**Kick-off: laser welding robot arm with two-axis positioner**

Plants that weld battery housings and busbars need a six-axis robot arm that welds with a scanning laser, and a tilt-and-turn positioner that presents the part to it. We deliver both together, 200 sets a year.

**Arm**
- 25 kg at the wrist, laser head included; reach 1,831 mm from the first axis to the wrist centre.
- At least 180°/s on the three main axes and 360°/s on the wrist axes.
- Repeatability ±0.05 mm.
- The head is bought: about 11 kg with camera and air knife, fixed by four M6 threads 90 × 130 mm apart. Its fibre and hoses drop from a boom overhead.
- For later tools, a clear passage of 40 mm through forearm and flange.

**Positioner**
- 500 kg, fixture included, with its centre of mass up to 180 mm above the table and 100 mm off the table's centre.
- Parts up to 450 mm across and 360 mm high.
- With that load it tilts 90° each way and turns 200° each way, at up to 100°/s.
- Table top 850 to 1,100 mm above the floor, for loading by hand or hoist.

**Installation**
- Floor space 2.8 × 1.1 m, apart from the arm's sweep and the cable plugs. Concrete floor; anchors are allowed.
- No more than 1,400 kg without a workpiece.
- Either machine can be taken off for service and put back without teaching the paths again.
- Power is 200 V three-phase from a separate control cabinet, whose cables plug in at the machine.
- Every axis holds its load when power fails.
- Protection IP54.

Choice of processes and suppliers is open. Please come back with a layout, the torque of each axis against its drive, and a plain list of what still needs testing.

The designer's answer:

### What the loads ask of the axes

The positioner's tilt axis has the hardest job. The table top ends up 139 mm above it, so the load's centre is 319 mm away: 500 × 9.81 × 0.319 = 1,565 N m. Table and drive add about 50. With the load 100 mm off centre as well (490 N m), the worst angle asks √(1,615² + 490²) ≈ 1,690 N m. The table axis sees those 490 N m once it is tilted to 90°.

On the arm, the shoulder (J2) is critical. At full stretch the wrist centre is 1.756 m from it, so 25 kg gives 431 N m. The links bring this to an estimated 1,280 N m. The elbow (J3) holds an estimated 460.

### One base for two machines

Two separate footings would be lighter, but the distance between arm and table would then depend on the floor, and any shift between them would mean new teaching. A common base avoids that. A solid steel slab 100 mm thick would weigh 2.44 × 0.64 × 0.1 × 7,850 = 1,226 kg, nearly the whole allowance. So the base is a frame of 80 × 120 × 5 box tube under a 20 mm deck, all welded S235, with six anchors and jack screws.

Arm and table centres stand 1,610 mm apart. An octagonal column lifts the arm's foot to 520 mm, which puts the shoulder at 945, about level with the table top at 959. The faces that meet are milled, those of the weldments after welding. Two 12 mm dowels in each bolted joint between deck and machine bring a removed machine back to its place.

### Carrying 500 kg between two cheeks

A one-sided positioner is easier to load, but its single bearing would carry the load overhung by some 300 mm, about 1.5 kN m on top of the tilting torque. A cradle between two cheeks shares the weight between the tilt reducer and an idle bearing. That bearing floats 1 mm each way, because the reducer already locates the cradle.

J1 and the table use the same type of hollow cycloidal reducer, rated at 1,176 N m. That is too little for tilting, so the tilt has a wider one, made to order, for 1,764 N m. The table's rim sweeps a radius of 286 mm over a trough of 313.

### A shoulder without a balancer

A spring balancer would unload J2, but it would swing where the cables run. By estimate the reducer manages without it: 1,320 N m against 1,280. That leaves 40 N m, or less than 5 kg at the elbow, so weight far out matters. The links must be weighed before release; if they ask more, J2 needs a stronger drive or lighter links. Foot, turret and lower arm are iron. From the elbow outward the castings are aluminium A356, and those that carry load are in T6. The lower arm bows back by 102 mm, which leaves room in front of it when it leans over a part.

Aluminium needs help at the elbow. Each M8 screw of the J3 reducer pulls with about 30 kN. Under a bare head that is over 400 MPa, so four steel plates spread it to under 160.

### Three wrist drives around an open middle

A motor on the J6 axis would block the passage, and one on the J5 axis would stick out sideways near the tool. The J5 and J6 motors therefore sit in the forearm and drive hypoid rings through long pinion shafts, 22 mm thick, along one side. The wrist is carried from that side only. A guide pipe of 52 mm bore and a conduit of 50 lead through to a flange open to 52. Ground shims under the gears set their backlash.

### Torque and speed, axis by axis

Ratings are the lower of reducer life and motor torque × ratio × efficiency.

- **J1:** 1,176 N m; 210°/s needs 35 × 110.25 = 3,859 rpm of 4,000.
- **J2:** 1,320 N m; 210°/s needs 5,061 rpm of 5,100.
- **J3:** 500 N m; 265°/s needs 4,593 rpm of 5,000.
- **J4, J5:** 1.3 × 70 × 0.75 = 68 N m; 420°/s needs 4,900 rpm of 5,000.
- **J6:** 1.3 × 41.25 × 0.75 = 40 N m; 720°/s alone. J5 at full speed takes 1,925 rpm of J6's motor, which leaves about 445°/s.
- **Tilt:** 10 × 210 × 0.84 = 1,764 N m at 120°/s.
- **Table:** 10 × 110.25 × 0.84 = 926 N m at 190°/s.

The welding head with its adapter weighs about 13 kg and hangs 0.22 m off the J6 axis: 28 N m of the 40. From the wrist centre it is about 0.27 m away, so J4 and J5 need about 35 of their 68 N m.

### Making 200 a year

That number suits sand casting, cut plate and turned parts, and it doesn't repay dies. Castings get about 2° of draft, 3 mm of stock on machined faces and cored rooms for the gears. Walls are 7 mm in the middle of the lower arm and 6 in the forearm. The motor pilots of J2 and J3 are bored in line with their reducer pilots, since an input gear on the motor shaft runs straight into the reducer. Risers are cut and bent plate, and the motor covers on the positioner are folded 1.5 mm sheet. Motors, reducers, lapped gear pairs, bearings and the head are bought.

### Wires that turn with the joints

Power and signal bundles rise through a 56 mm tube in J1, where 220 mm of their length shares the twist. They loop round the shoulder, follow the outer side of the lower arm and end on the elbow, at the J3 and J4 motors and two sockets. From the sockets four thin leads wind round the guide pipe as J4 turns. They can be renewed without touching the rest of the wiring. Four battery cells on the foot keep the arm's position counts; the cabinet keeps the positioner's.

### Assembly and service

The base is welded, painted, levelled and anchored, and the risers are bolted on. The positioner is built aside: cradle between the cheeks, trunnion and tilt reducer from outside, then covers, with the leads plugged through hatches. The arm is built from the foot upward, with J4's drive and the wrist made up on the bench. Both machines are then set on their dowels. For service, J4's motor and pinion come off as one unit.

### Check against the brief

- **Reach:** met, 75 + 840 + √(215² + 890²) = 1,831 mm.
- **25 kg:** to be tested. By estimate J2 and J3 hold it within their ratings if the load's centre is no more than 160 mm beyond the wrist centre at full stretch, and J6 if it is within 163 mm of its axis. For J2 and J3 that hangs on the links' true weights.
- **Arm speeds:** met by motor speed, at 210°/s or more and, for J6 beside J5, about 445°/s. Still to be tested at full load and stretch, where J2 at 180°/s briefly asks 1,280 × 3.14 / 0.86 = 4.7 kW of a 3 kW motor. Its short-time rating must cover that, or J2 needs a larger one.
- **Repeatability:** to be tested.
- **Head's fixing:** met, four M6 at 90 × 130.
- **40 mm passage:** 50 in the straight part; the conduit's bend at the wrist is to be tested.
- **500 kg:** met for the table's torque, 490 of 926 N m, but not shown for tilt: 1,690 of 1,764 leaves 4%, and the 50 for table and drive and the efficiency have yet to be measured. A shortfall calls for a stronger tilt drive. The tipping load on the table reducer's own bearings is still to be confirmed.
- **Part size, tilt and turn:** met. At 90° a part 450 across reaches 225 mm below the tilt axis, the frame under it starts 280 below, and the nearer cheek leaves at least 25. The axes reach ±135° and ±240°, but a tall part meets the frame beyond 90°; only what stays within 313 mm of the tilt axis may use the whole range.
- **Positioner speed:** met by motor speed, 120 and 190°/s. Still to be tested with the worst load, where tilting at 100°/s asks up to 1,690 × 1.75 / 0.84 = 3.5 kW of a 2.5 kW motor, for less than two seconds at a time; the motor's overload curve has to allow it, or a bigger motor goes in.
- **Table height:** met, 959 mm in 850 to 1,100.
- **Floor space:** met, about 2,450 × 955 mm of 2,800 × 1,100, and 2,490 long with the largest part tilted.
- **Mass:** met by estimate, 1,185 of 1,400 kg.
- **Refit without teaching:** dowelled; to be tested.
- **Supply:** met, 200 V motors and plug-in sockets.
- **Holding without power:** met for tilt, 12 × 210 = 2,520 N m against 1,690, and for the table with the same motor. Still to be confirmed are the brakes of J2, which must hold 1,280 / 144.6 = 8.9 N m, J3 (460 / 104 = 4.4) and J4 to J6 (about 1 each).
- **IP54:** to be tested.

Some weak spots remain. Tilt, table and the three wrist axes have no hard stops, only controller limits and brakes. Whether table and wrist need them is for the risk assessment to settle. For tilt that can't stay: a fault could drive 500 kg into the frame beside whoever loads it, so before release it needs adjustable hard stops that also keep a tall part off the frame. That need is missed. At its peak the drive pushes with 4,200 N m and the load adds up to 1,690, so a stop has to hold 5,890 N m and also take up a run at 120°/s. Its place between cradle and cheeks, and what gives way in it, have still to be worked out. The sleeves and the pad on the J2 and J3 stops cushion a creeping touch, not a run at speed. Before release both axes need stops that catch the loaded arm at full speed. That need is missed too: the force and travel that halt the arm without breaking reducers or castings have still to be worked out. J1's steel stop tongue bends in a crash and is then renewed. The controller has to refuse any move that would bring the arm against the deck, or the head against wrist or table; this is tried at creeping speed when the cell is set up. The model still lacks the hard stops for tilt and the full-speed stops for J2 and J3.

design.py (build123d, millimetres) builds the pieces and their assembly, and ends with product, the parts list, where each made piece names the folder of its shop programs. Part 1 of 7:

FILE: design.py
"""Laser welding cell: a six-axis hollow-wrist arm (25 kg, reach 1831) and a two-axis positioner (500 kg) on one skid."""
import math
from collections import namedtuple
from functools import cache

from build123d import *


X, Y, Z = Vector(1, 0, 0), Vector(0, 1, 0), Vector(0, 0, 1)
HOME = Location()


def frame(origin, z, x):
    return Plane(origin=origin, x_dir=x, z_dir=z).location


def up(z):
    return Pos(0, 0, z)


def down(z):
    """At height z, looking the other way."""
    return Pos(0, 0, z) * Rot(180, 0, 0)


def polar(r, angle):
    return r * math.cos(math.radians(angle)), r * math.sin(math.radians(angle))


def circle(d, count, start=0.0, skip=()):
    return [polar(d / 2, start + k * 360 / count) for k in range(count) if k not in skip]


def corners(x, y):
    return [(x, y), (-x, y), (-x, -y), (x, -y)]


def pairs(*points):
    return [(x, side * y) for x, y in points for side in (1, -1)]


def box(x0, x1, y0, y1, r=0):
    return [(x0, y0, r), (x1, y0, r), (x1, y1, r), (x0, y1, r)]


def ring(bore, d, z0, z1):
    return [(bore / 2, z0), (d / 2, z0), (d / 2, z1), (bore / 2, z1)]


def octagon(half, cut, r=0):
    flat = half - cut
    return [(x, y, r) for x, y in ((half, -flat), (half, flat), (flat, half), (-flat, half), (-half, flat), (-half, -flat), (-flat, -half), (flat, -half))]


# ---- Machined features. Each stands on a frame whose z points at the tool. ----
Bore = namedtuple("Bore", "at d height fit island", defaults=(False, 0))  # round cut upward from its floor; a fit has a lead-in; an island stays as a spigot
Flat = namedtuple("Flat", "at length width height radius", defaults=(10,))  # faced pad or pocket, upward from its floor
Slot = namedtuple("Slot", "at r sweep width height")  # round-ended arc about the z of at and even about its x, upward from its floor
Oblong = namedtuple("Oblong", "at length width height")  # round-ended slot along the x of at, upward from its floor; its flanks fit a pin, and have a lead-in
Edges = namedtuple("Edges", "size faces windows", defaults=(False,))  # a plate's outline, and its windows if they lie open, are broken at 45 degrees on these faces
Drill = namedtuple("Drill", "at points d depth kind thread fine", defaults=("plain", 0, 0))  # kind: plain, flat (counterbore), ream, seat (flat and reamed), sink (a countersink of 90 degrees) or tap; fine: a fine pitch
PITCH = {3: 0.5, 4: 0.7, 5: 0.8, 6: 1, 8: 1.25, 10: 1.5, 12: 1.75, 16: 2, 20: 2.5}  # ISO 261 coarse
CLEARANCE = {3: 3.4, 4: 4.5, 5: 5.5, 6: 6.6, 8: 9, 10: 11, 12: 13.5, 16: 18, 20: 22}  # ISO 273 medium
CAP_HEAD = {3: (5.5, 2.5), 4: (7, 3), 5: (8.5, 4), 6: (10, 5), 8: (13, 6), 10: (16, 8), 12: (18, 10), 16: (24, 14), 20: (30, 17)}  # ISO 4762: head, key
COUNTERBORE = {3: 6.5, 4: 8, 5: 10, 6: 11, 8: 15, 10: 18, 12: 20, 16: 34, 20: 40}
LEAD_IN = 0.6
EDGE, ROUGH_EDGE = 0.5, 1.5  # edges that a hand meets are broken: laser-cut ones, and plasma-cut or cast ones, which stray further
TOP_EDGES, BOTH_EDGES = Edges(ROUGH_EDGE, ["+Z"]), Edges(ROUGH_EDGE, ["+Z", "-Z"])
STOCK = 3  # left on cast faces for machining
DRAFT = 2
SLIP, WIDE_SLIP = 0.04, 0.16  # clearance of a small and of a large spigot, off the shaft
CLOSE = 0.02  # clearance of a pilot that centres a reducer, a motor or a bearing: h6 in H7
PRESS, LIGHT_PRESS, K5 = 0.03, 0.02, 0.012  # interference of heavy rings and wheels, of a keyed pinion whose bore is ground under its motor's shaft, and of thin rings and dowels
NIP = 0.1  # a cap or flange that clamps a bearing ring stands this far off its own seat
GRIND = 0.3  # taken off a plate's mounting face
# Each ring and bevel gear of the wrist stands on a shim, ground at assembly to between 0.6 and 1.4: that sets the mounting distance at which its pair was lapped
GEAR_SHIM, SHIM_STOCK, SHIM_ROOM = 1, 1.5, 0.5  # as drawn, as cut, and the gap that lets the thinnest one clamp
CORD, GLAND_DEEP, GLAND_WIDE = 2, 1.5, 2.7  # O-rings are squeezed by 25%, and fill 78% of their recess round a spigot
# Grease rooms close on O-rings at motors and reducers. Their other fixed faces get anaerobic flange sealant, and all screws and nuts a sealing thread lock; neither is drawn
GASKET_T, GASKET_SET, FOAM_T, FOAM_SET = 1.5, 1.25, 3, 2  # free and squeezed: rubber under the flat covers, closed-cell foam under the folded ones
# The cast covers close on machined faces with liquid gasket, which is not drawn
# The cap screws of reducers, gears, bearings and stops are of class 12.9.


class Bolts(namedtuple("Bolts", "at points m length grip")):
    """A pattern of cap screws. at lies on the tapped face, and the heads bear grip above it."""

    def places(self, base=HOME):
        return [base * self.at * Pos(x, y, self.grip) for x, y in self.points]

    def tapped(self, through=0):
        thread = through or math.ceil(self.length - self.grip + 2 * PITCH[self.m])
        return [Drill(self.at, self.points, self.m, thread + math.ceil((4 if through else 2.5) * PITCH[self.m]), "tap", thread)]

    def clear(self, top=None, bottom=0):
        top = self.grip if top is None else top
        return [Drill(self.at * up(top), self.points, CLEARANCE[self.m], top - bottom + 1)]

    def clear_from_below(self, bottom=0, top=None):
        return [Drill(self.at * down(bottom), [(x, -y) for x, y in self.points], CLEARANCE[self.m], (top or self.grip) - bottom + 1)]

    def sunk(self, top, bottom=0, d=None):
        return [Drill(self.at * up(top), self.points, d or COUNTERBORE[self.m], top - self.grip, "flat"), *self.clear(None, bottom)]

    def spotted(self, top, d=None, through=None):
        """Counterbored from above, and drilled from below."""
        return [self.sunk(top, d=d)[0], *self.clear_from_below(0, through)]

    def threads(self):
        """As the tapped holes of a bought unit."""
        deep = self.tapped()[0].thread
        return [{"male": False, "d": self.m, "pitch": PITCH[self.m], "from": point(self.at, x, y, 0), "to": point(self.at, x, y, -deep)} for x, y in self.points]


class Dowels(namedtuple("Dowels", "at points d length sunk")):
    """Parallel pins (ISO 2338 m6) or spring pins (ISO 8752). They are driven sunk deep into the face at, and stand out of it."""

    def places(self, base=HOME):
        return [base * self.at * Pos(x, y, -self.sunk) for x, y in self.points]

    def reamed(self, top, bottom):
        return [Drill(self.at * up(top), self.points, self.d, top - bottom + 1, "ream")]

    def reamed_from_below(self, bottom, top):
        return [Drill(self.at * down(bottom), [(x, -y) for x, y in self.points], self.d, top - bottom + 1, "ream")]


def moved(at, cuts):
    return [cut._replace(at=at * cut.at) for cut in cuts]


def mouths(holes):
    """Countersinks that break the edges of holes."""
    return [Drill(hole.at, hole.points, hole.d + 2 * EDGE, hole.d / 2 + EDGE, "sink") for hole in holes]


def point(at, x=0, y=0, z=0):
    return [round(v, 4) for v in (at * Pos(x, y, z)).position]


def way(at, x=0, y=0, z=0):
    return [round(v, 7) for v in (at * Pos(x, y, z)).position - at.position]


# ---- Axes ----
SHOULDER_X, SHOULDER_Z, LOWER_ARM, ELBOW_OFFSET, FOREARM, FLANGE = 75, 425, 840, 215, 890, 90
POSE = {"J1": 0, "J2": 30, "J3": -8, "J4": 90, "J5": 90, "J6": 38}  # J2 forward from upright, J3 up from square to the lower arm
# The ranges are those of the bare machines; within them the controller has to keep the arm off the deck, and the head off the wrist frame and the table.
LIMITS = {"J1": (-170, 170), "J2": (-100, 160), "J3": (-80, 150), "J4": (-200, 200), "J5": (-140, 140), "J6": (-270, 270), "tilt": (-135, 135), "table": (-240, 240)}
DECK_Z, ARM_Z, POSITIONER_AT = 160, 520, (1610, -35, 470)
TILT_Z = 350
FOOT = up(ARM_Z)
TURRET = FOOT * Rot(0, 0, POSE["J1"])
ARM = TURRET * Pos(SHOULDER_X, 0, SHOULDER_Z) * Rot(0, POSE["J2"], 0)
ELBOW = ARM * up(LOWER_ARM) * Rot(0, -POSE["J3"], 0)
FORE = ELBOW * up(ELBOW_OFFSET) * Rot(POSE["J4"], 0, 0)
WRIST = FORE * Pos(FOREARM, 0, 0) * Rot(0, -POSE["J5"], 0)
ALONG_X, ALONG_Y, AGAINST_X, AGAINST_Y = frame((0, 0, 0), X, Y), frame((0, 0, 0), Y, X), frame((0, 0, 0), -X, Y), frame((0, 0, 0), -Y, X)
HAND = WRIST * ALONG_X * Rot(0, 0, POSE["J6"] - 90)
HEAD = HAND * up(FLANGE)
POSITIONER = Pos(*POSITIONER_AT)
CRADLE = POSITIONER * up(TILT_Z)
# Zero marks: at an axis's zero the dimples on its two links line up. That finds the motor's turn, and the encoder's own angle does the rest
ZERO_MARKS = {link: [Drill(Plane(Vector(spot) + out, z_dir=out).location, [(0, 0)], 3, 2) for spot, out in marks] for link, marks in {
    "foot": [((-162, 92, 195), Z)],
    "turret": [((-153.3, 92, 232), -X), ((SHOULDER_X + 128.3, -72, SHOULDER_Z), X)],
    "lower arm": [((113.2, -118, 0), X), ((0, -102, LOWER_ARM + 82.4), Z)],
    "elbow": [((0, -66, 85.5), Z)],
    "J4 cap": [((84, 0, 264), X)],
    "forearm": [((296, 61, 0), Y)],
    "wrist frame": [((FOREARM + 84.5, -80, 0), X)],
    "J6 cap": [((-58, 0, 12), Z)],
    "flange": [((0, -48, 86.5), -Y)],
    "positioner": [((130, -282, TILT_Z), X)],
    "cradle": [((54, -242, 0), X), ((140.5, 0, 14), X)],
    "faceplate": [((250, 0, 6), X)]}.items()}

# ---- Skid and risers ----
PLATE_T, RISER_PLATE, SEAT_PLATE, SHIM_SKIM = 20, 25, 8, 1
FACED_T, SEAT_T, SHIM_T = RISER_PLATE - STOCK, SEAT_PLATE - STOCK, PLATE_T - 2 * SHIM_SKIM  # the faces that are bolted together are milled flat after welding
SEAT_Z = DECK_Z + SEAT_T
DECK_LENGTH, DECK_WIDTH, DECK_X = 2400, 600, 900
TUBE_W, TUBE_H, TUBE_WALL, TUBE_R = 80, 120, 5, 10
SKID_LENGTH, SKID_WIDTH = DECK_LENGTH + 40, DECK_WIDTH + 40
SKID = Pos(DECK_X, 0, DECK_Z - PLATE_T - TUBE_H / 2)
CROSS_MEMBERS = (-760, -100, 420, 830)
DECK = box(DECK_X - DECK_LENGTH / 2, DECK_X + DECK_LENGTH / 2, -DECK_WIDTH / 2, DECK_WIDTH / 2, 6)
ARM_SEAT, STAND_SEAT, SEAT_WINDOW = box(-250, 250, -250, 250, 10), box(-225, 225, -265, 265, 10), [((0, 0), 340)]  # raised pads, welded on the deck under the risers
TUBE_VENT = [Drill(down(-TUBE_H / 2), [(0, 0)], 6, TUBE_WALL + 1)]
LUG_W, LUG_OUT, LUG_T, LUG_Z = 110, 70, 12, 35
LUGS = [Pos(DECK_X + x, side * SKID_WIDTH / 2, LUG_Z) * Rot(0, 0, 90 - 90 * side) for side in (-1, 1) for x in (-1160, 0, 1160)]
LUG_OUTLINE = [(-LUG_W / 2, 0), (LUG_W / 2, 0), (LUG_W / 2, LUG_OUT, 16), (-LUG_W / 2, LUG_OUT, 16)]
JACK_AT, ANCHOR_AT, JACK_LENGTH, PAD_D, PAD_T, PAD_SEAT = (-29, 42), (29, 42), 50, 60, 10, 7
PAD_CUTS = [Drill(up(PAD_T), [(0, 0)], 16.5, PAD_T - PAD_SEAT, "flat")]
LUG_CUTS = [Drill(up(LUG_T), [JACK_AT], 16, LUG_T + 8, "tap", LUG_T), Drill(up(LUG_T), [ANCHOR_AT], CLEARANCE[16], LUG_T + 1)]
GUSSET, GUSSET_T = [(0, 0), (62, 0), (62, 8), (8, 58), (0, 58)], 10
ARM_BASE, ARM_TOP = box(-260, 260, -260, 260, 10), octagon(245, 122, 5)
RISER_WINDOW = [((0, 0), 200)]
COLUMN_T, COLUMN_BEND, COLUMN_H = 8, 12, ARM_Z - SEAT_Z - 2 * FACED_T
COLUMN_LINE = [(-221, 221), (-221, 108), (-113, 0), (113, 0), (221, 108), (221, 221)]  # half of the octagon
ARM_RISER_BOLTS = Bolts(HOME, corners(225, 215), 16, 45, SEAT_T + FACED_T)
FOOT_BOLTS = Bolts(HOME, corners(145, 145), 16, 40, 22)
STAND = Pos(POSITIONER_AT[0], 0, DECK_Z)
STAND_FLOOR = STAND * up(SEAT_T + SHIM_T + FACED_T)
SHIM_PLATE, STAND_BASE, STAND_TOP = box(-250, 290, -280, 280, 8), box(-225, 225, -290, 290, 8), box(-222, 222, -335, 285, 8)
STAND_H, STAND_T, STAND_WALL_Y, STAND_WALL_W, STAND_WEB_X = POSITIONER_AT[2] - SEAT_Z - SHIM_T - 2 * FACED_T, 12, 180, 420, 120
STAND_WALL, STAND_WEB = box(-STAND_WALL_W / 2, STAND_WALL_W / 2, 0, STAND_H), box(-STAND_WALL_Y, STAND_WALL_Y, 0, STAND_H)
CHANNEL_LINE = [(-135, 84), (-135, 0), (135, 0), (135, 84)]
STAND_BOLTS = Bolts(HOME, corners(190, 222), 16, 65, SEAT_T + SHIM_T + FACED_T)
SPARE_HOLES = pairs((1080, 215), (1960, 215))  # two on each side of the positioner
SIGN, SIGN_T = box(-STAND_WALL_Y - STAND_T, 25, STAND_H - 185, STAND_H), 4
POSITIONER_BOLTS = Bolts(HOME, corners(195, 247), 20, 55, 35)
# Two dowels in each joint from the foot to the positioner keep the taught paths through a refit
RISER_DOWELS, FOOT_DOWELS, STAND_DOWELS, POSITIONER_DOWELS = (Dowels(HOME, [(x, y), (-x, -y)], 12, length, 19) for x, y, length in ((225, 170, 35), (118, 157, 35), (190, 140, 55), (162, 222, 35)))
DECK_SPARE_HOLES = Drill(up(PLATE_T), SPARE_HOLES, 16, PLATE_T + 8, "tap", PLATE_T)
DECK_CUTS = moved(up(PLATE_T), [*ARM_RISER_BOLTS.tapped(PLATE_T), *RISER_DOWELS.reamed(0, -PLATE_T),
                                *moved(Pos(POSITIONER_AT[0], 0), [*STAND_BOLTS.tapped(PLATE_T), *STAND_DOWELS.reamed(0, -PLATE_T)])])
ARM_SEAT_CUTS, ARM_BASE_CUTS = ([*ARM_RISER_BOLTS.clear(t), *RISER_DOWELS.reamed(t, 0)] for t in (SEAT_T, FACED_T))
ARM_TOP_CUTS = [*moved(up(FACED_T), FOOT_BOLTS.tapped(FACED_T)), *FOOT_DOWELS.reamed(FACED_T, 0)]
STAND_SEAT_CUTS, SHIM_CUTS, STAND_CUTS = ([*STAND_BOLTS.clear(t), *STAND_DOWELS.reamed(t, 0)] for t in (SEAT_T, SHIM_T, FACED_T))
STAND_TOP_CUTS = moved(Pos(0, POSITIONER_AT[1], FACED_T), [*POSITIONER_BOLTS.tapped(FACED_T), *POSITIONER_DOWELS.reamed(0, -FACED_T)])

# ---- Servo motors: z = 0 on the flange, the shaft toward -z (IEC 60072 flanges of 130, 90 and 60) ----
Motor = namedtuple("Motor", "size length cap spigot circle m flange shaft reach key socket")
BIG_MOTOR = Motor(130, 205, 38, 110, 145, 8, 12, 24, 50, 8, 28)
SHORT_MOTOR = BIG_MOTOR._replace(length=140, cap=36)
MID_MOTOR = Motor(90, 170, 30, 80, 100, 6, 9, 14, 30, 5, 22)
SMALL_MOTOR = Motor(60, 105, 26, 50, 70, 5, 6, 11, 30, 4, 18)
MOTOR_SPIGOT = 5  # its length
MOUTHS = {"J1": (0, 0, -1), "J2": (0, 1, 0), "J3": (0, -1, 0), "J4": (0, 1, 0), "J5": (0, 0, 1), "J6": (0, 0, 1), "Tilt": (0, 0, -1), "Table": (0, 0, -1)}  # the way each motor's sockets are turned
DRAW_BOLTS = {motor: Bolts(down(-motor.reach), [(0, 0)], m, 55, grip) for motor, m, grip in ((BIG_MOTOR, 8, 42), (MID_MOTOR, 5, 46))}  # an input gear is drawn onto the shaft's end by its centre thread (DIN 332)


def motor_bolts(motor, at):
    return Bolts(at, circle(motor.circle, 4, 45), motor.m, {8: 25, 6: 20, 5: 16}[motor.m], motor.flange)


# ---- Cable brackets: z = 0 on the pad, the cables run along x ----
BRACKET_L, BRACKET_W, BRACKET_T, BRACKET_LANE = 44, 76, 3, 20
BRACKET = box(-BRACKET_L / 2, BRACKET_L / 2, -BRACKET_W / 2, BRACKET_W / 2, 4)
TIE_SLOTS = [box(-4, 4, side * y - 2, side * y + 2, 1) for y in (16, 30) for side in (1, -1)]


def bracket_bolts(at):
    return Bolts(at, [(-13, 0), (13, 0)], 6, 12, BRACKET_T)


def bracket_seat(at):
    return [Flat(at, BRACKET_L + 10, BRACKET_W + 10, 8), *bracket_bolts(at).tapped()]


def tie_room(at):
    """Lets the ties pass under a bracket that lies on a flat face."""
    return [Drill(at, [(0, -23), (0, 23)], 24, 4, "flat")]


def eye_seat(at):
    return [Drill(at * up(10), [(0, 0)], 34, 10, "flat"), Drill(at, [(0, 0)], 12, 33, "tap", 24)]


def dog_bolt(at):
    """A stop dog: the head of a cap screw, in a polyurethane sleeve."""
    return Bolts(at, [(0, 0)], 16, 25, 0)


def dog_seat(dog, through=0):
    return [Drill(dog.at * up(20), dog.points, 34, 20, "flat"), *dog.tapped(through)]


def plug_seat(at, depth, bore=0):
    """A grease port: spot face, M10 x 1 for a DIN 906 plug, and a drilling on into the gear room. Each room has an inlet and a vent, and each reducer an outlet beyond its gears."""
    return [Drill(at * up(10), [(0, 0)], 18, 10, "flat"), Drill(at, [(0, 0)], 10, 15 if bore else depth, "tap", 11, 1), *([Drill(at, [(0, 0)], bore, depth)] if bore else [])]


def small_port(at, wall):
    """A grease port through a wall: M8 x 1 for a DIN 906 plug, which ends flush."""
    return Drill(at * up(1), [(0, 0)], 8, wall + 5, "tap", 11, 1)


def ring_seat(at, d, wide=CORD):
    """The recess for an O-ring of bore d in the face at; with no spigot inside it, the ring lies against the wall."""
    return Bore(at * up(-GLAND_DEEP), d + 2 * wide, GLAND_DEEP)


def sealed_bore(at, d, depth):
    """The seat of a spigot, with an O-ring at its mouth."""
    return [ring_seat(at, d, GLAND_WIDE), Bore(at * up(-depth), d, depth - GLAND_DEEP, True)]


# ---- Hollow drive of J1, tilt and table: z = 0 where the reducer's case meets its housing, the motor toward +z ----
Gear = namedtuple("Gear", "module teeth z0 z1")
BACKLASH = 0.08
CENTRE_WHEEL, DRIVE_PINION = Gear(2, 96, 13, 31), Gear(2, 32, 12, 32)
DRIVE_OFFSET = CENTRE_WHEEL.module * (CENTRE_WHEEL.teeth + DRIVE_PINION.teeth) / 2
OUTPUT_Z, HOUSING_T, SLEEVE_D, SLEEVE_KEY, SLEEVE_BEARING_Z, TUBE_SEAL_Z = -75, 62, 80, 10, 34, 47
CASE_SPIGOT, TUBE_COLLAR = 215, 84
SLEEVE_SHOULDER_Z, SLEEVE_RELIEF = 44.5, (94, 1)  # the 6816's outer ring has 0.5 of end room, and a relief in its shoulder clears the inner ring
TUBE_END_Z = OUTPUT_Z - 3.7  # the tube's collar is set in the carrier with sealant, and stops 0.3 short in its pilot bore, so that the carrier's face alone is clamped
DRIVE_MOTOR = Pos(DRIVE_OFFSET, 0, HOUSING_T)
DRIVE_MESH = Rot(0, 0, 180 / DRIVE_PINION.teeth)
HOLLOW_CASE = [(95.1, -68), (112, -68), (114, -66), (114, -25), (135, -25), (135, 0), ((CASE_SPIGOT - CLOSE) / 2, 0), ((CASE_SPIGOT - CLOSE) / 2, 5), (107, 5.5), (95.1, 5.5),
               (95.1, -14.1), (90.1, -14.1), (90.1, -49.9), (95.1, -49.9)]  # its pin ring stands between the main bearings
HOLLOW_CARRIER = [(42, OUTPUT_Z), (94, OUTPUT_Z), (95, -74), (95, -50), (90, -50), (90, -14), (95, -14), (95, 4), (44.5, 4), (44.5, -22), (32.5, -22), (32.5, -71), (42, -71)]
HOLLOW_SLEEVE = [(34, -20), (44, -20), (44, 13), ((SLEEVE_D + PRESS) / 2, 13), ((SLEEVE_D + PRESS) / 2, SLEEVE_BEARING_Z - 1),
                 ((SLEEVE_D + K5) / 2, SLEEVE_BEARING_Z), ((SLEEVE_D + K5) / 2, 43), (39, 44), (34, 44)]  # the 6816 sits on k5, and slides in its H7 housing
CABLE_TUBE = [(30, TUBE_END_Z), (41.4, TUBE_END_Z), ((TUBE_COLLAR - CLOSE) / 2, TUBE_END_Z + LEAD_IN), ((TUBE_COLLAR - CLOSE) / 2, -71), (32, -71), (32, 61), (31, 63), (29, 63), (28, 61), (28, TUBE_END_Z + 2)]
CENTRE_WHEEL_BLANK = [(40.6, 13), (98, 13), (98, 31), (43, 31), (43, SLEEVE_BEARING_Z), (40.6, SLEEVE_BEARING_Z), (40, 33.4), (40, 13.6)]
DRIVE_PINION_BLANK = [(12.6, 12), (34, 12), (34, 32), (20, 32), (20, 49), (19, 50), (12.6, 50), (12 - LIGHT_PRESS / 2, 49.4), (12 - LIGHT_PRESS / 2, 12.6)]
SET_SCREWS = {BIG_MOTOR.shaft: (6, 8, 41), SMALL_MOTOR.shaft: (4, 5, 21.5)}  # thread, length and height, in the hub of the pinion on each shaft
CARRIER_BOLTS = Bolts(up(OUTPUT_Z), circle(150, 10, 18), 12, 70, 54)
CASE_OUTLET = frame((0, 113.8, -61), Y, X)  # new grease drives the old through the discs and both main bearings, and out here


def case_bolts(skip, count=16):
    """No screw stands within 45 degrees of the motor, so that the seat of its O-ring stays whole."""
    return Bolts(HOME, circle(248, count, 0, skip), 10, 40, 22)


def drive_seat(bolts, well, motor_turn=0):
    """What a housing is given to take the hollow drive."""
    relief_z = SLEEVE_SHOULDER_Z + SLEEVE_RELIEF[1]
    return [*sealed_bore(down(0), CASE_SPIGOT, 6), Bore(down(33), 202, 27), Bore(down(SLEEVE_SHOULDER_Z), 100, SLEEVE_SHOULDER_Z - 33, True),
            Bore(down(relief_z), *SLEEVE_RELIEF), Bore(down(HOUSING_T + 4), 80, HOUSING_T + 4 - relief_z, True),
            *sealed_bore(DRIVE_MOTOR, BIG_MOTOR.spigot, 6), Bore(DRIVE_MOTOR * up(-53), 74, 47),
            *motor_bolts(BIG_MOTOR, DRIVE_MOTOR * Rot(0, 0, motor_turn)).tapped(), *bolts.spotted(well)]


OUTPUT_SEAT = [Bore(up(OUTPUT_Z - 4), TUBE_COLLAR, 4, True), *CARRIER_BOLTS.tapped()]

# ---- Cycloidal reducers of J2 and J3: z = 0 on the carrier's face, the motor toward +z ----
Reducer = namedtuple("Reducer", "flange body carrier length flange_z0 flange_z1 gear motor_z o_ring outlet case_bolts carrier_bolts")
BOLT_STEP = 21  # degrees between the three screws in each post of a carrier


def threes(d):
    return [polar(d / 2, quarter + step) for quarter in (0, 90, 180, 270) for step in (-BOLT_STEP, 0, BOLT_STEP)]


def reducer_outlet(unit):
    """In the rim of the case, between two screws: a drilling leads to it from the room beyond the gears."""
    return Rot(0, 0, unit.outlet) * frame((unit.flange / 2 - 0.2, 0, (unit.flange_z0 + unit.flange_z1) / 2), X, Y)


J2_REDUCER = Reducer(224, 186, 160, 78, -66, -52, 38, 27, 104, 0, Bolts(up(-66), circle(206, 16, 11.25), 8, 30, 14), Bolts(HOME, threes(136), 10, 30, 16))
J3_REDUCER = Reducer(165, 135, 116, 62, -50, -38, 26, 25, 74, 270, Bolts(up(-50), circle(149, 16, 11.25), 6, 25, 12), Bolts(HOME, threes(100), 8, 30, 16))
CARRIER_Y = -45
PIVOT = Pos(0, CARRIER_Y, 0) * ALONG_Y

# ---- Foot ----
J1_Z = 225
J1_MOTOR_ANGLE = 130
J1_DRIVE = up(J1_Z) * Rot(0, 0, J1_MOTOR_ANGLE)
J1_MOTOR_TURN = 90 - J1_MOTOR_ANGLE
FOOT_HALF, FOOT_FLANGE, FOOT_TOP, FOOT_BACK = 171.5, 25, J1_Z + OUTPUT_Z, -255
FOOT_ROWS = [(20, 165, 80), (75, 148, 76), (125, 130, 73), (FOOT_TOP + STOCK, 112, 64)]  # z, half width, corner cut
FOOT_BOX, FOOT_BOX_TOP = box(FOOT_BACK - 5.5, -135, -125, 125, 14), 195
FOOT_TUNNEL, FOOT_TUNNEL_TOP = box(-200, -60, -80, 80, 10), 135
WINDOW_HALF = 103
FOOT_WINDOW = box(-WINDOW_HALF, WINDOW_HALF, 36, 166, 12)
PANEL_SEAT = Pos(FOOT_BACK, 0, 101) * frame((0, 0, 0), -X, -Y)
PANEL = PANEL_SEAT * up(GASKET_SET)
PANEL_OUTLINE, PANEL_OPENING, PANEL_T = box(-118, 118, -80, 80, 8), box(-WINDOW_HALF, WINDOW_HALF, -65, 65, 12), 4
PANEL_BOLTS = Bolts(PANEL_SEAT, [*corners(110, 62), *corners(44, 73)], 5, 16, GASKET_SET + PANEL_T)
SOCKET_BACK, OVER_LEVERS = 10, 57
SIZE_10B, SIZE_16B, SIZE_24B = 83, 103, 130  # bulkhead housings of EN 175301-801, by the pitch of their screws
PANEL_SOCKETS = [((4, 0), SIZE_24B), ((84, 0), SIZE_10B)]  # power and signals, with 23 between their levers and 15 to the battery box


def socket_screws(sockets):
    return [(u + x, v + y) for (u, v), length in sockets for x, y in corners(16, length / 2)]


def socket_cutouts(sockets):
    return [box(x - 17.5, x + 17.5, y + 11.5 - length / 2, y - 11.5 + length / 2, 2) for (x, y), length in sockets]


PANEL_SOCKET_BOLTS = Bolts(up(PANEL_T), socket_screws(PANEL_SOCKETS), 4, 8, 4)
BATTERY_AT, BATTERY_SIZE = (-79, 12), (76, 76, 72)
BATTERY_BOLTS = Bolts(Pos(*BATTERY_AT, PANEL_T), [(0, 45), (0, -45)], 4, 8, 4)
BATTERY_LEAD = ((-64, 38), 16)
BOARD_AT, BOARD_OUTLINE, BOARD_HOLES, BOARD_T, STANDOFF = (-64, -8), box(-35, 35, -22, 22), corners(30, 17), 1.6, 10
BOARD = Pos(*BOARD_AT, 0) * down(PANEL_T - STANDOFF)
BOARD_BOLTS = Bolts(BOARD, BOARD_HOLES, 3, 6, BOARD_T)
PANEL_EARTH_BOLT = Bolts(Pos(-34, -48) * down(0), [(0, 0)], 4, 5, 0.5)
FOOT_BRACKET = Pos(-80, 0, 0) * down(36)  # low, so that 220 of the bundles lie along J1 and share its twist
FOOT_EARTH_BOLT = Bolts(frame((-170, 0, 137), -X, Y), [(0, 0)], 5, 10, 0.6)  # on a boss behind the panel
# J1's stop is a tongue that bends at 60 kN and is then renewed: in 7 degrees it takes the 1.1 kJ of the stretched arm at full speed. The dog shears at 115 kN
STOP_AT, STOP_T = Pos(-228, 0, FOOT_BOX_TOP - STOCK), 30
STOP_BLOCK = [(86, -7, 4), (86, 7, 4), (20, 17, 8), (20, 70, 6), (-20, 70, 6), (-20, -70, 6), (20, -70, 6), (20, -17, 8)]
STOP_BOLTS = Bolts(HOME, pairs((0, 50)), 16, 35, 13)
J1_DOG, DOG_SLEEVE = dog_bolt(Pos(156, 0, 0) * down(J1_Z)), (23.6, 32, 16)  # the sleeve is stretched over the head
FOOT_CUTS = [Flat(Pos(-45, 0, 0) * down(0), 480, 380, 8), Bore(up(FOOT_TOP), 270, 8), *moved(J1_DRIVE, OUTPUT_SEAT), *FOOT_BOLTS.spotted(40),
             Flat(PANEL_SEAT * Pos(0, -6, 0), 286, 230, 14), *PANEL_BOLTS.tapped(), *bracket_seat(FOOT_BRACKET), *FOOT_DOWELS.reamed_from_below(0, FOOT_FLANGE + 2),
             Flat(STOP_AT * Pos(30, 0), 210, 150, 8), *moved(STOP_AT, STOP_BOLTS.tapped(26)), Drill(FOOT_EARTH_BOLT.at * up(5), [(0, 0)], 30, 5, "flat"), *FOOT_EARTH_BOLT.tapped()]
PANEL_CUTS = [*PANEL_SOCKET_BOLTS.tapped(PANEL_T), *BATTERY_BOLTS.tapped(PANEL_T), *PANEL_EARTH_BOLT.tapped(PANEL_T), Drill(Pos(*BOARD_AT, PANEL_T), BOARD_HOLES, 4.2, PANEL_T + 1)]
STOP_CUTS = STOP_BOLTS.sunk(STOP_T, d=26)


# ---- Turret ----
J2_SEAT = Pos(SHOULDER_X, 0, SHOULDER_Z) * PIVOT
J2_MOTOR = J2_SEAT * up(J2_REDUCER.motor_z)
J1_MOTOR = J1_DRIVE * DRIVE_MOTOR * Rot(0, 0, J1_MOTOR_TURN)
J1_BOLTS = case_bolts((0, 1, 2, 4, 7, 8, *range(12, 18), 22, 23), 24)._replace(grip=19)
TURRET_DISC = [(0, J1_Z - 8), (148, J1_Z - 8), (146, 249, 6), (112, 252, 5), (108, 283, 8), (0, 287)]
TURRET_RIM_Y = -86
TURRET_RING = [(TURRET_RIM_Y - STOCK, 120), (-78, 128), (0, 132)]  # y, radius about J2
TURRET_SKIRT = [(-58, 232), (128, 232)]  # where the ring's skirt meets the disc
TURRET_SHROUD = [(0, 207, 557, 425), (30, 204, 520, 402), (60, 195, 464, 366), (90, 178, 405, 332), (118, 146, 345, 298), (140, 92, 292, 266)]  # y, front, top, widest line
TURRET_CHANNEL = [(-190, J1_Z + HOUSING_T + STOCK), (46, J1_Z + HOUSING_T + STOCK, 8), (46, 341, 8), (159, 341, 22), (159, 600), (-190, 600)]
TURRET_POCKETS = [([(58, 272, 6), (136, 272, 14), (158, 320, 20), (158, 370), (58, 370)], -15, 85), ([(-38, 297, 8), (58, 297), (58, 272, 6), (140, 272, 10), (156, 320, 6), (10, 322, 20), (-38, 362, 6)], -68, -14)]
TURRET_BRACKET = Pos(-112, -14, 318)
# A collar stands up from the channel's floor over the cable tube. Its slit grommet closes on both bundles, which are potted there, and keeps the foot dry
GROMMET_D, GROMMET_Z, GROMMET_T, GROMMET_HOLES = 54, 66, 12, [((0, 9), 18.4), ((0, -10), 9.6)]
J1_COLLAR = [(33, TUBE_SEAL_Z + 8), (39.4, TUBE_SEAL_Z + 8), (39.96, TUBE_SEAL_Z + 8.6), (39.96, GROMMET_Z), (31, GROMMET_Z + 3), (31, GROMMET_Z + GROMMET_T), (GROMMET_D / 2 + 1, GROMMET_Z + GROMMET_T),
             (GROMMET_D / 2, GROMMET_Z + GROMMET_T - 1), (GROMMET_D / 2, GROMMET_Z), (24, GROMMET_Z), (24, GROMMET_Z - 2), (33, GROMMET_Z - 2)]
TURRET_PAD_Z = 547
TURRET_PAD, TURRET_PAD_HOLES = [(-33, 485), (45, 520), (45, TURRET_PAD_Z + 4), (-33, TURRET_PAD_Z + 4, 6)], Drill(up(TURRET_PAD_Z), [(-22, -38), (10, -38)], 6, 15, "tap", 12)
TURRET_EYES = [Pos(SHOULDER_X, -55, 551), Pos(-160, -30, 249) * Rot(0, 0, 90)]
TURRET_SPARE_HOLES = Drill(up(251), [polar(136, angle) for angle in (212.5, 232)], 6, 15, "tap", 12)
MOTOR_BRACKET = frame((-82, 169, 267), Y, X)
BUFFER, BUFFER_H, J2_STOP_R = box(-22.5, 22.5, -8, 8, 1), 14, 179
J2_BUFFER = Pos(SHOULDER_X, -98, SHOULDER_Z) * Rot(0, -40, 0) * Pos(-J2_STOP_R, 0, -34)
J2_DOG_R = 140
J2_DOG = dog_bolt(frame((SHOULDER_X, TURRET_RIM_Y, SHOULDER_Z - J2_DOG_R), -Y, X))  # ends the forward swing
TURRET_PORTS = [(Pos(-72, -52, 281), 26), (Pos(-70, 16, 281), 26), *((Pos(SHOULDER_X + x, -36, SHOULDER_Z + 120), 95) for x in (-38, 38))]  # J1, and J2 between the carrier's screws
TURRET_JIG_HOLES = [eye_seat(TURRET_EYES[1])[1], *ZERO_MARKS["turret"]]
TURRET_CUTS = [Flat(Pos(10, 10, 0) * down(J1_Z), 390, 370, 14), *moved(J1_DRIVE, drive_seat(J1_BOLTS, 135, J1_MOTOR_TURN)), Flat(J1_MOTOR, 140, 140, 12),
               Bore(J1_DRIVE * down(GROMMET_Z + GROMMET_T + 1), 80, GROMMET_T + 1), Flat(Pos(-4, -46, TURRET_PAD_Z), 80, 84, 8), TURRET_PAD_HOLES,
               Bore(J2_SEAT * down(TURRET_RIM_Y - CARRIER_Y), 272, 8), Bore(J2_SEAT * down(-4), J2_REDUCER.body + 6, 37), Bore(J2_SEAT * down(0), J2_REDUCER.carrier, 4, True),
               Flat(J2_MOTOR, 156, 156, 8, 25), *sealed_bore(J2_MOTOR, BIG_MOTOR.spigot, 6), ring_seat(J2_SEAT * down(0), J2_REDUCER.o_ring),
               *moved(J2_SEAT, J2_REDUCER.carrier_bolts.sunk(32, d=17)), *motor_bolts(BIG_MOTOR, J2_MOTOR).tapped(),
               *bracket_seat(TURRET_BRACKET), *bracket_seat(MOTOR_BRACKET), *tie_room(MOTOR_BRACKET), Flat(J2_BUFFER * Pos(0, -9), 66, 36, 30), Flat(Pos(-56, -134, 231), 76, 34, 30),
               *eye_seat(TURRET_EYES[0]), eye_seat(TURRET_EYES[1])[0], TURRET_SPARE_HOLES, *J1_DOG.tapped(), *dog_seat(J2_DOG), *(cut for port in TURRET_PORTS for cut in plug_seat(*port))]

# ---- Lower arm: sections square to its bow, from J2 to J3 ----
ARM_BOW, ARM_PARTING, ARM_WALL = 102, -152, 7
ARM_RADIUS = (ARM_BOW ** 2 + (LOWER_ARM / 2) ** 2) / (2 * ARM_BOW)
ARM_SWEEP = math.degrees(math.asin(LOWER_ARM / 2 / ARM_RADIUS))
# half width, outer y, inner y, rear facet across and deep, front facet across and deep, inner edge radius, inner wall
ARM_ROWS = [(115, -232, -108, 40, 26, 40, 26, 4, 34), (94, -232, -117, 54, 36, 25, 18, 14, 12), (83, -230, -120, 56, 38, 20, 16, 18, ARM_WALL),
            (78, -228, -120, 56, 38, 20, 16, 18, ARM_WALL), (76, -226, -119, 54, 36, 20, 16, 18, ARM_WALL), (78, -217, -112, 48, 32, 27, 20, 14, 10),
            (85, -215, -92, 42, 28, 42, 28, 4, 30)]


def arm_station(share):
    """x toward the arm's back, y along the J2 axis, at a share of the way from J2 to J3."""
    across, along = polar(1, ARM_SWEEP * (2 * share - 1))
    return frame((ARM_RADIUS * (1 - across) - ARM_BOW, 0, LOWER_ARM / 2 + ARM_RADIUS * along), (-along, 0, -across), (-across, 0, along))


ARM_BRACKETS = [arm_station(share) * frame((back, y, 0), -Y, -Z) for share, back, y in ((0.135, 85, -230), (0.84, 60, -222))]
ARM_BOSSES = [(-38, -12), (38, -12)]  # a tapped boss for a dress pack on each side of a bracket
# Each end of J2 and J3 has a stop, 1 to 2 degrees past the range. A sleeve cushions a touch at creeping speed;
# from faster moves the controller's monitored limits brake the axis first. A lug is its place, half width, half length and the y of its tip.
J3_STOP_R = 104
ARM_LUGS = [(Rot(0, -30, 0) * up(J2_STOP_R), 16, 22.5, -92), (Rot(0, 5.5, 0) * up(J2_DOG_R), 16, 16, -91), (up(LOWER_ARM) * Rot(0, 179, 0) * up(J3_STOP_R), 14, 15, -78)]
ARM_DOG = dog_bolt(up(LOWER_ARM) * Rot(0, -116, 0) * Pos(0, -95, J3_STOP_R) * ALONG_Y)  # meets the elbow's ledge at the top of J3
ARM_CORE_HOLE, ARM_CORE_MOUTH = 48, [(0, 30), (23, 30), (31, 36), (31, 84), (0, 84)]
ARM_DRAINS = Drill(Pos(0, -233, 0) * AGAINST_Y, [(-14, 0), (14, 0)], 5.5, 12)  # they also hold the casting on the mill
ARM_CORE_PRINTS = [(Pos(0, -180, LOWER_ARM + 12) * AGAINST_Y, ARM_CORE_HOLE), (Pos(0, -140, LOWER_ARM) * ALONG_Y, 96), (Pos(0, -150, 0) * ALONG_Y, 130),
                   *((arm_station(share) * frame((0, -160, 0), Y, X), ARM_CORE_HOLE) for share in (0.32, 0.6))]
ARM_CUTS = [ARM_DRAINS, *(cut for at, unit in ((PIVOT, J2_REDUCER), (up(LOWER_ARM) * PIVOT, J3_REDUCER)) for cut in moved(at, [
    Bore(up(unit.flange_z0), unit.flange + 10, 8), Bore(up(unit.flange_z0 - 14), unit.body, 14, True), *unit.case_bolts.tapped()])),
            *(cut for at in ARM_BRACKETS for cut in [Flat(at, BRACKET_L + 72, BRACKET_W + 8, 14), *bracket_bolts(at).tapped(), Drill(at, ARM_BOSSES, 6, 13, "tap", 10)]), *dog_seat(ARM_DOG, 33)]

# ---- Spur stage of J4, J5 and J6: z = 0 behind the pinion shaft's thrust pair, the motor toward +z and +x ----
WRIST_WHEEL, WRIST_PINION = Gear(1, 40, 6, 16), Gear(1, 32, 6, 17)
STAGE_OFFSET = WRIST_WHEEL.module * (WRIST_WHEEL.teeth + WRIST_PINION.teeth) / 2
STAGE_ROOM, STAGE_PLATE, STAGE_SHAFT, STAGE_HEX, HEX_PLAY = 24, 12, 12, 10, 0.12
STAGE_MOTOR = Pos(STAGE_OFFSET, 0, STAGE_ROOM + STAGE_PLATE)
STAGE_MESH = Rot(0, 0, 180 / WRIST_PINION.teeth)
WRIST_WHEEL_BLANK = [(5, 0), (7.8, 0), (7.8, 6), (21, 6), (21, 16), (5, 16)]
WRIST_PINION_BLANK = [(5.9, 6), (17, 6), (17, 17), (11, 17), (11, 25.5), (10.5, 26), (5.9, 26), (5.5 - LIGHT_PRESS / 2, 25.6), (5.5 - LIGHT_PRESS / 2, 6.4)]
STAGE_POCKET = [Flat(up(-NIP), 44, 44, STAGE_ROOM + NIP), *(Bore(Pos(x, 0, -NIP), d, STAGE_ROOM + NIP) for x, d in ((STAGE_OFFSET, 38), (20, 34)))]
# At the rated 68 N m the J5 pinion is pushed with 2.2 kN along its shaft: one row of the 7301 pair (C 10.6 kN) lasts 500 million turns, 10 000 h at a mean 90 degrees a second.
# At 190 N m it is pushed with 2.4 kN across, 28 beyond its needle bearing: the shank of 22 gives 0.04 at the head.
THRUST_PAIR, MESH_SHIM = (STAGE_SHAFT, 37, 24), (STAGE_SHAFT + 0.1, 18, 0.5)  # the shim is chosen to set the pinion's depth; the backlash is set under the ring
J4_NEEDLE, WRIST_NEEDLE = (16, 22, 12), (22, 28, 16)
KEEPER, KEEPER_T = (box(-21.7, 21.7, -21.7, 21.7, 9.7), 30), 3
KEEPER_BOLTS = Bolts(HOME, circle(46, 4, 45), 4, 10, KEEPER_T)


def shaft_seats(needle, needle_z, end_z):
    """Both bearing seats of a pinion shaft, cut in line from behind."""
    shank, seat, width = needle
    return [*STAGE_POCKET, Bore(up(-THRUST_PAIR[2]), THRUST_PAIR[1], THRUST_PAIR[2] - NIP, True), Drill(HOME, [(0, 0)], seat + 1, -needle_z - width - 2, "flat"),
            Drill(HOME, [(0, 0)], seat, 0.6 - needle_z, "seat"), Drill(HOME, [(0, 0)], shank + 3, -end_z, "flat"), *KEEPER_BOLTS.tapped()]


# ---- Elbow and J4: z along the forearm, from J3 ----
J4_AXIS = up(ELBOW_OFFSET) * ALONG_X
DRUM_BACK, DRUM_NOSE, J4_BEARING_Z, J4_RING_Z, J4_WALL_Z = 95, 255, 237, 205, 156
DRUM = [(0, DRUM_BACK - 7), (106, DRUM_BACK - STOCK), (113, 112, 40), (121, 184, 30), (86, DRUM_NOSE + STOCK), (0, DRUM_NOSE + 6)]
DRUM_ROOM = [(0, 40), (90, 40), (94, 100), (97, 112), (97, J4_WALL_Z - STOCK, 3), (79, J4_WALL_Z - STOCK), (79, 170), (106, 170, 6), (104, 197, 10), (88, 222, 8), (60, 226), (60, 310), (0, 310)]
DRUM_RIB = [(DRUM_BACK - 2, ELBOW_OFFSET + 101), (186, ELBOW_OFFSET + 110), (186, ELBOW_OFFSET + 120, 4), (DRUM_BACK - 2, ELBOW_OFFSET + 118, 4)]
ELBOW_HUB, ELBOW_HUB_Y = [(-90, -90, 89), (90, -90, 89), (90, 90, 10), (-90, 90, 50)], (-74, 42)
ELBOW_NECK, ELBOW_NECK_Y = [(0, -87), (150, -80, 150), (251, 30, 90), (251, 190), (103, 190), (103, 84, 14), (0, 84)], (-71, 7)
ELBOW_POCKET = [(107, -57, 14), (150, -48, 40), (228, 38, 20), (228, 70, 12), (107, 70, 12)]
J4_SLANT, J4_PINION_X, J4_HYPOID_OFFSET, J4_PAD, J4_SEAT_Z = 30, 176, 36, 125, -28
J4_STAGE = up(ELBOW_OFFSET) * Rot(J4_SLANT, 0, 0) * frame((J4_PINION_X, J4_HYPOID_OFFSET, J4_SEAT_Z - J4_PAD), -Z, -Y)
J4_SEAT = J4_STAGE * up(J4_SEAT_Z)
J4_MOTOR = J4_STAGE * STAGE_MOTOR * Rot(0, 0, 90)
J4_HOUSING, J4_NOSE_D, J4_NOSE_Z, J4_NEEDLE_Z = box(-32, 70, -43, 43, 8), 34, -63, -61
J4_PINION_HEAD = (-79, -102, 20)  # where the shank ends, the toe, and the diameter
J4_HOUSING_BOLTS = Bolts(up(J4_SEAT_Z), pairs((-22, 36), (60, 36)), 5, 75, STAGE_ROOM + STAGE_PLATE - J4_SEAT_Z)
J4_DOWELS = [(2, 34), (14, -36)]
J4_PORTS = [(frame((-32, 0, 12), -X, Y), 10), (frame((STAGE_OFFSET, -43, 12), -Y, X), 24)]  # with the wall to the spur room
J4_HOUSING_CUTS = [Bore(down(J4_SEAT_Z), 180, J4_SEAT_Z - J4_NOSE_Z, True, J4_NOSE_D - SLIP), *shaft_seats(J4_NEEDLE, J4_NEEDLE_Z, J4_NOSE_Z - 2),
                   *J4_HOUSING_BOLTS.clear(STAGE_ROOM - J4_SEAT_Z), Drill(up(STAGE_ROOM), J4_DOWELS, 4, 9, "ream")]
J4_PORT_HOLES = [small_port(*port) for port in J4_PORTS]
J4_PLATE_CUTS = [*sealed_bore(Pos(STAGE_OFFSET, 0, STAGE_PLATE), SMALL_MOTOR.spigot, STAGE_PLATE + 0.5), *moved(up(-STAGE_ROOM), [*motor_bolts(SMALL_MOTOR, STAGE_MOTOR).tapped(STAGE_PLATE), *J4_HOUSING_BOLTS.clear(None, STAGE_ROOM - J4_SEAT_Z)]),
                 Drill(up(STAGE_PLATE), J4_DOWELS, 4, STAGE_PLATE + 1, "ream")]
J4_BORE, LINER_BORE, LINER_PRESS = 76, 72.6, 0.08  # the wrist motors' four leads lie between an acetal liner in this bore and the guide pipe
NECK_END, LINER_COLLAR, LINER_RECESS = 243, (80, 3), (81, 3.5)  # the liner's collar is shut in between the forearm's neck and a recess in the spindle
J4_SPINDLE = [(38.6, 146), (39.4, 146), (40, 148), (40, 197), (49.4, 197), (49.98, 197.6), (49.98, J4_RING_Z + GEAR_SHIM), (64, J4_RING_Z + GEAR_SHIM), (64, 217), (55, 217), (55, J4_BEARING_Z), (50, J4_BEARING_Z),
              (50, 242.3), (49.4, NECK_END - NIP), (LINER_RECESS[0] / 2, NECK_END - NIP), (LINER_RECESS[0] / 2, NECK_END - LINER_RECESS[1]), (J4_BORE / 2 + LEAD_IN, NECK_END - LINER_RECESS[1]),
              (J4_BORE / 2, NECK_END - LINER_RECESS[1] - LEAD_IN), (J4_BORE / 2, 147)]
J4_SPINDLE_BOLTS = Bolts(down(NECK_END), circle(89.5, 16), 5, 60, 46)
J4_RING = [(50, J4_RING_Z), (80, J4_RING_Z), (80, 187), (63, 186), (63, 197), (50, 197)]
J4_RING_BOLTS, J4_SHIM = Bolts(down(J4_RING_Z + GEAR_SHIM), circle(114, 8, 22.5), 5, 16, 8 + GEAR_SHIM), (100.3, 128)
J4_SPINDLE_CUTS = [*J4_SPINDLE_BOLTS.clear_from_below(), *J4_RING_BOLTS.tapped(11)]
J4_CAP = [(63, 253), (69.4, 253), (69.98, 253.6), (69.98, DRUM_NOSE + NIP), (84, DRUM_NOSE + NIP), (84, 273), (82.5, 276), (65.6, 276), (65, 275.4), (65, 262), (63, 262)]
J4_CAP_BOLTS = Bolts(up(DRUM_NOSE), circle(152, 10, 18), 5, 25, 14)
J4_CAP_CUTS = J4_CAP_BOLTS.sunk(21)
LEAD_SEAT_Z = 143
J4_WALL = [(47.5, LEAD_SEAT_Z + 1), (48.1, LEAD_SEAT_Z), (72, LEAD_SEAT_Z), (72, 146), (94, 146), (94, J4_WALL_Z), (81.92, J4_WALL_Z), (81.92, 158.4), (81.4, 159), (42, 159), (42, 156), (47.5, 156)]

J4_WALL_BOLTS = Bolts(down(J4_WALL_Z), circle(175, 8, 13), 4, 16, 10)
# Two brackets on the seal wall hold the leads in line with that gap; at J4's zero they stand opposite the forearm's clips
LEAD_D, LEAD_ANGLE, LEAD_R, LEAD_LANE, LEAD_TIE_Z, LEAD_BRACKET_T, LEAD_BRACKET_W = 4.4, 100, 35.5, 6.75, 12, 2, 20
LEAD_BRACKET = [(LEAD_R + LEAD_BRACKET_T / 2, 20), (LEAD_R + LEAD_BRACKET_T / 2, 0), (71, 0)]
LEAD_BOLTS = Bolts(up(-LEAD_BRACKET_T / 2), [(55, 0), (65, 0)], 4, 10, LEAD_BRACKET_T)
LEAD_BRACKETS = [Rot(0, 0, side * LEAD_ANGLE) * down(LEAD_SEAT_Z - LEAD_BRACKET_T / 2) for side in (1, -1)]
LEAD_BRACKET_CUTS = [*LEAD_BOLTS.clear(), Drill(frame((LEAD_R, 0, LEAD_TIE_Z), -X, Y), [(0, 0)], 7, LEAD_BRACKET_T + 1)]
J4_WALL_CUTS = [*J4_WALL_BOLTS.clear(), *(cut for at in LEAD_BRACKETS for cut in moved(at, LEAD_BOLTS.tapped()))]
ELBOW_COVER_D, ELBOW_COVER_T, ELBOW_OPENING = 210, 3, 191
ELBOW_COVER_AT = J4_AXIS * down(DRUM_BACK - GASKET_SET)
ELBOW_COVER_BOLTS = Bolts(down(DRUM_BACK), circle(200, 6, 30), 4, 12, GASKET_SET + ELBOW_COVER_T)
ELBOW_COVER_CUTS = ELBOW_COVER_BOLTS._replace(at=HOME).clear(ELBOW_COVER_T)
# The guide pipe takes the tool's lines from the elbow's cover to the conduit, and closes the rooms of the wiring
PIPE_D, PIPE_WALL, PIPE_FROM, PIPE_LENGTH = 55, 1.5, 86, 524
PIPE_NOSE = (1, 6)  # its end tapers so much over this length, to slide in under the tied leads; it is coated with PTFE
ELBOW_COVER_HOLE = PIPE_D + 0.2
J3_MOTOR = PIVOT * up(J3_REDUCER.motor_z)
# Steel plates spread the 30 kN of each carrier screw over the aluminium, at 155 MPa: the joint slips at no less than 2100 N m, twice the peak torque
PRESSURE_T, PRESSURE_R, PRESSURE_SEAT, PRESSURE_PLAY = 4, 51, 16, 0.6
PRESSURE_PLATE, PRESSURE_HOLES = (PRESSURE_R, 2 * BOLT_STEP, PRESSURE_SEAT - PRESSURE_PLAY), [Drill(up(PRESSURE_T), J3_REDUCER.carrier_bolts.points[:3], 8.5, PRESSURE_T + 1)]
PRESSURE_PLACES = [PIVOT * up(J3_REDUCER.carrier_bolts.grip - PRESSURE_T) * Rot(0, 0, quarter) for quarter in (0, 90, 180, 270)]
J3_SPIGOT_FLOOR, J3_O_RING = J3_MOTOR * up(-MOTOR_SPIGOT - GLAND_DEEP), MID_MOTOR.spigot - 2 * CORD  # this motor's O-ring lies under the end of its spigot, in a whole bore
ELBOW_BRACKET = frame((256, -30, 72), X, Y)
ELBOW_SOCKETS = [(frame((117, 105, ELBOW_OFFSET + z), Y, X), m) for z, m in ((16, 25), (-18, 20))]  # with its thread: M25 for power, M20 for signals
ROUND_SOCKET_OUT, ROUND_SOCKET_IN = 22, 12
ELBOW_BOSS = frame((159, -75, 40), -Y, (1, 0, 1))
J3_DOG, J3_LEDGE = dog_bolt(Rot(0, 81, 0) * Pos(0, -73, J3_STOP_R) * AGAINST_Y), Rot(0, 52, 0) * Pos(0, -64, J3_STOP_R) * AGAINST_Y
OUTLET = AGAINST_Y * frame(ELBOW_NECK[1][:2], Z, Vector(*ELBOW_NECK[2][:2]) - Vector(*ELBOW_NECK[1][:2])) * Rot(-DRAFT, 0, 0) * Pos(88, 0, 32) * AGAINST_Y  # for a user's cable, on the neck's slope
OUTLET_PLATE, OUTLET_T, OUTLET_HOLE = box(-25, 25, -27, 27, 3), 2, 20.5
OUTLET_BOLTS = Bolts(HOME, [(18, 20), (-18, -20)], 4, 12, OUTLET_T)
SHELF_Z, SHELF_X = 85.5, (-20, 60)
SHELF_HOLES = [Drill(up(SHELF_Z), [(x, y) for x in SHELF_X for y in (-58, 26)], 6, 13, "tap", 10), Drill(AGAINST_Y * up(-ELBOW_HUB_Y[0]), [(x, 77) for x in SHELF_X], 6, 10, "tap", 7)]
J3_PORT_Y = -38  # between the carrier's face and the seats of the pressure plates
ELBOW_PORTS = [(Pos(-27.4, J3_PORT_Y, SHELF_Z - 1), 70, 6), (frame((-80, J3_PORT_Y, -27.4), -X, Y), 66, 6),  # J3, between the carrier's and the motor's screws
               (frame((184, 116, ELBOW_OFFSET), Y, X), 20)]  # J4
J4_VENT = up(ELBOW_OFFSET) * Rot(35, 0, 0) * frame((182, 119, 0), Y, X)  # square to the drum's wall
ELBOW_JIG_HOLES = [*moved(OUTLET, [Drill(HOME, [(0, 0)], 20, 30, "tap", 22, 1.5), *OUTLET_BOLTS.tapped()]), plug_seat(J4_VENT * up(2), 22)[1]._replace(thread=17), *ZERO_MARKS["elbow"]]
SHELF_BRACKET = Pos(20, -17, SHELF_Z) * Rot(0, 0, 90)
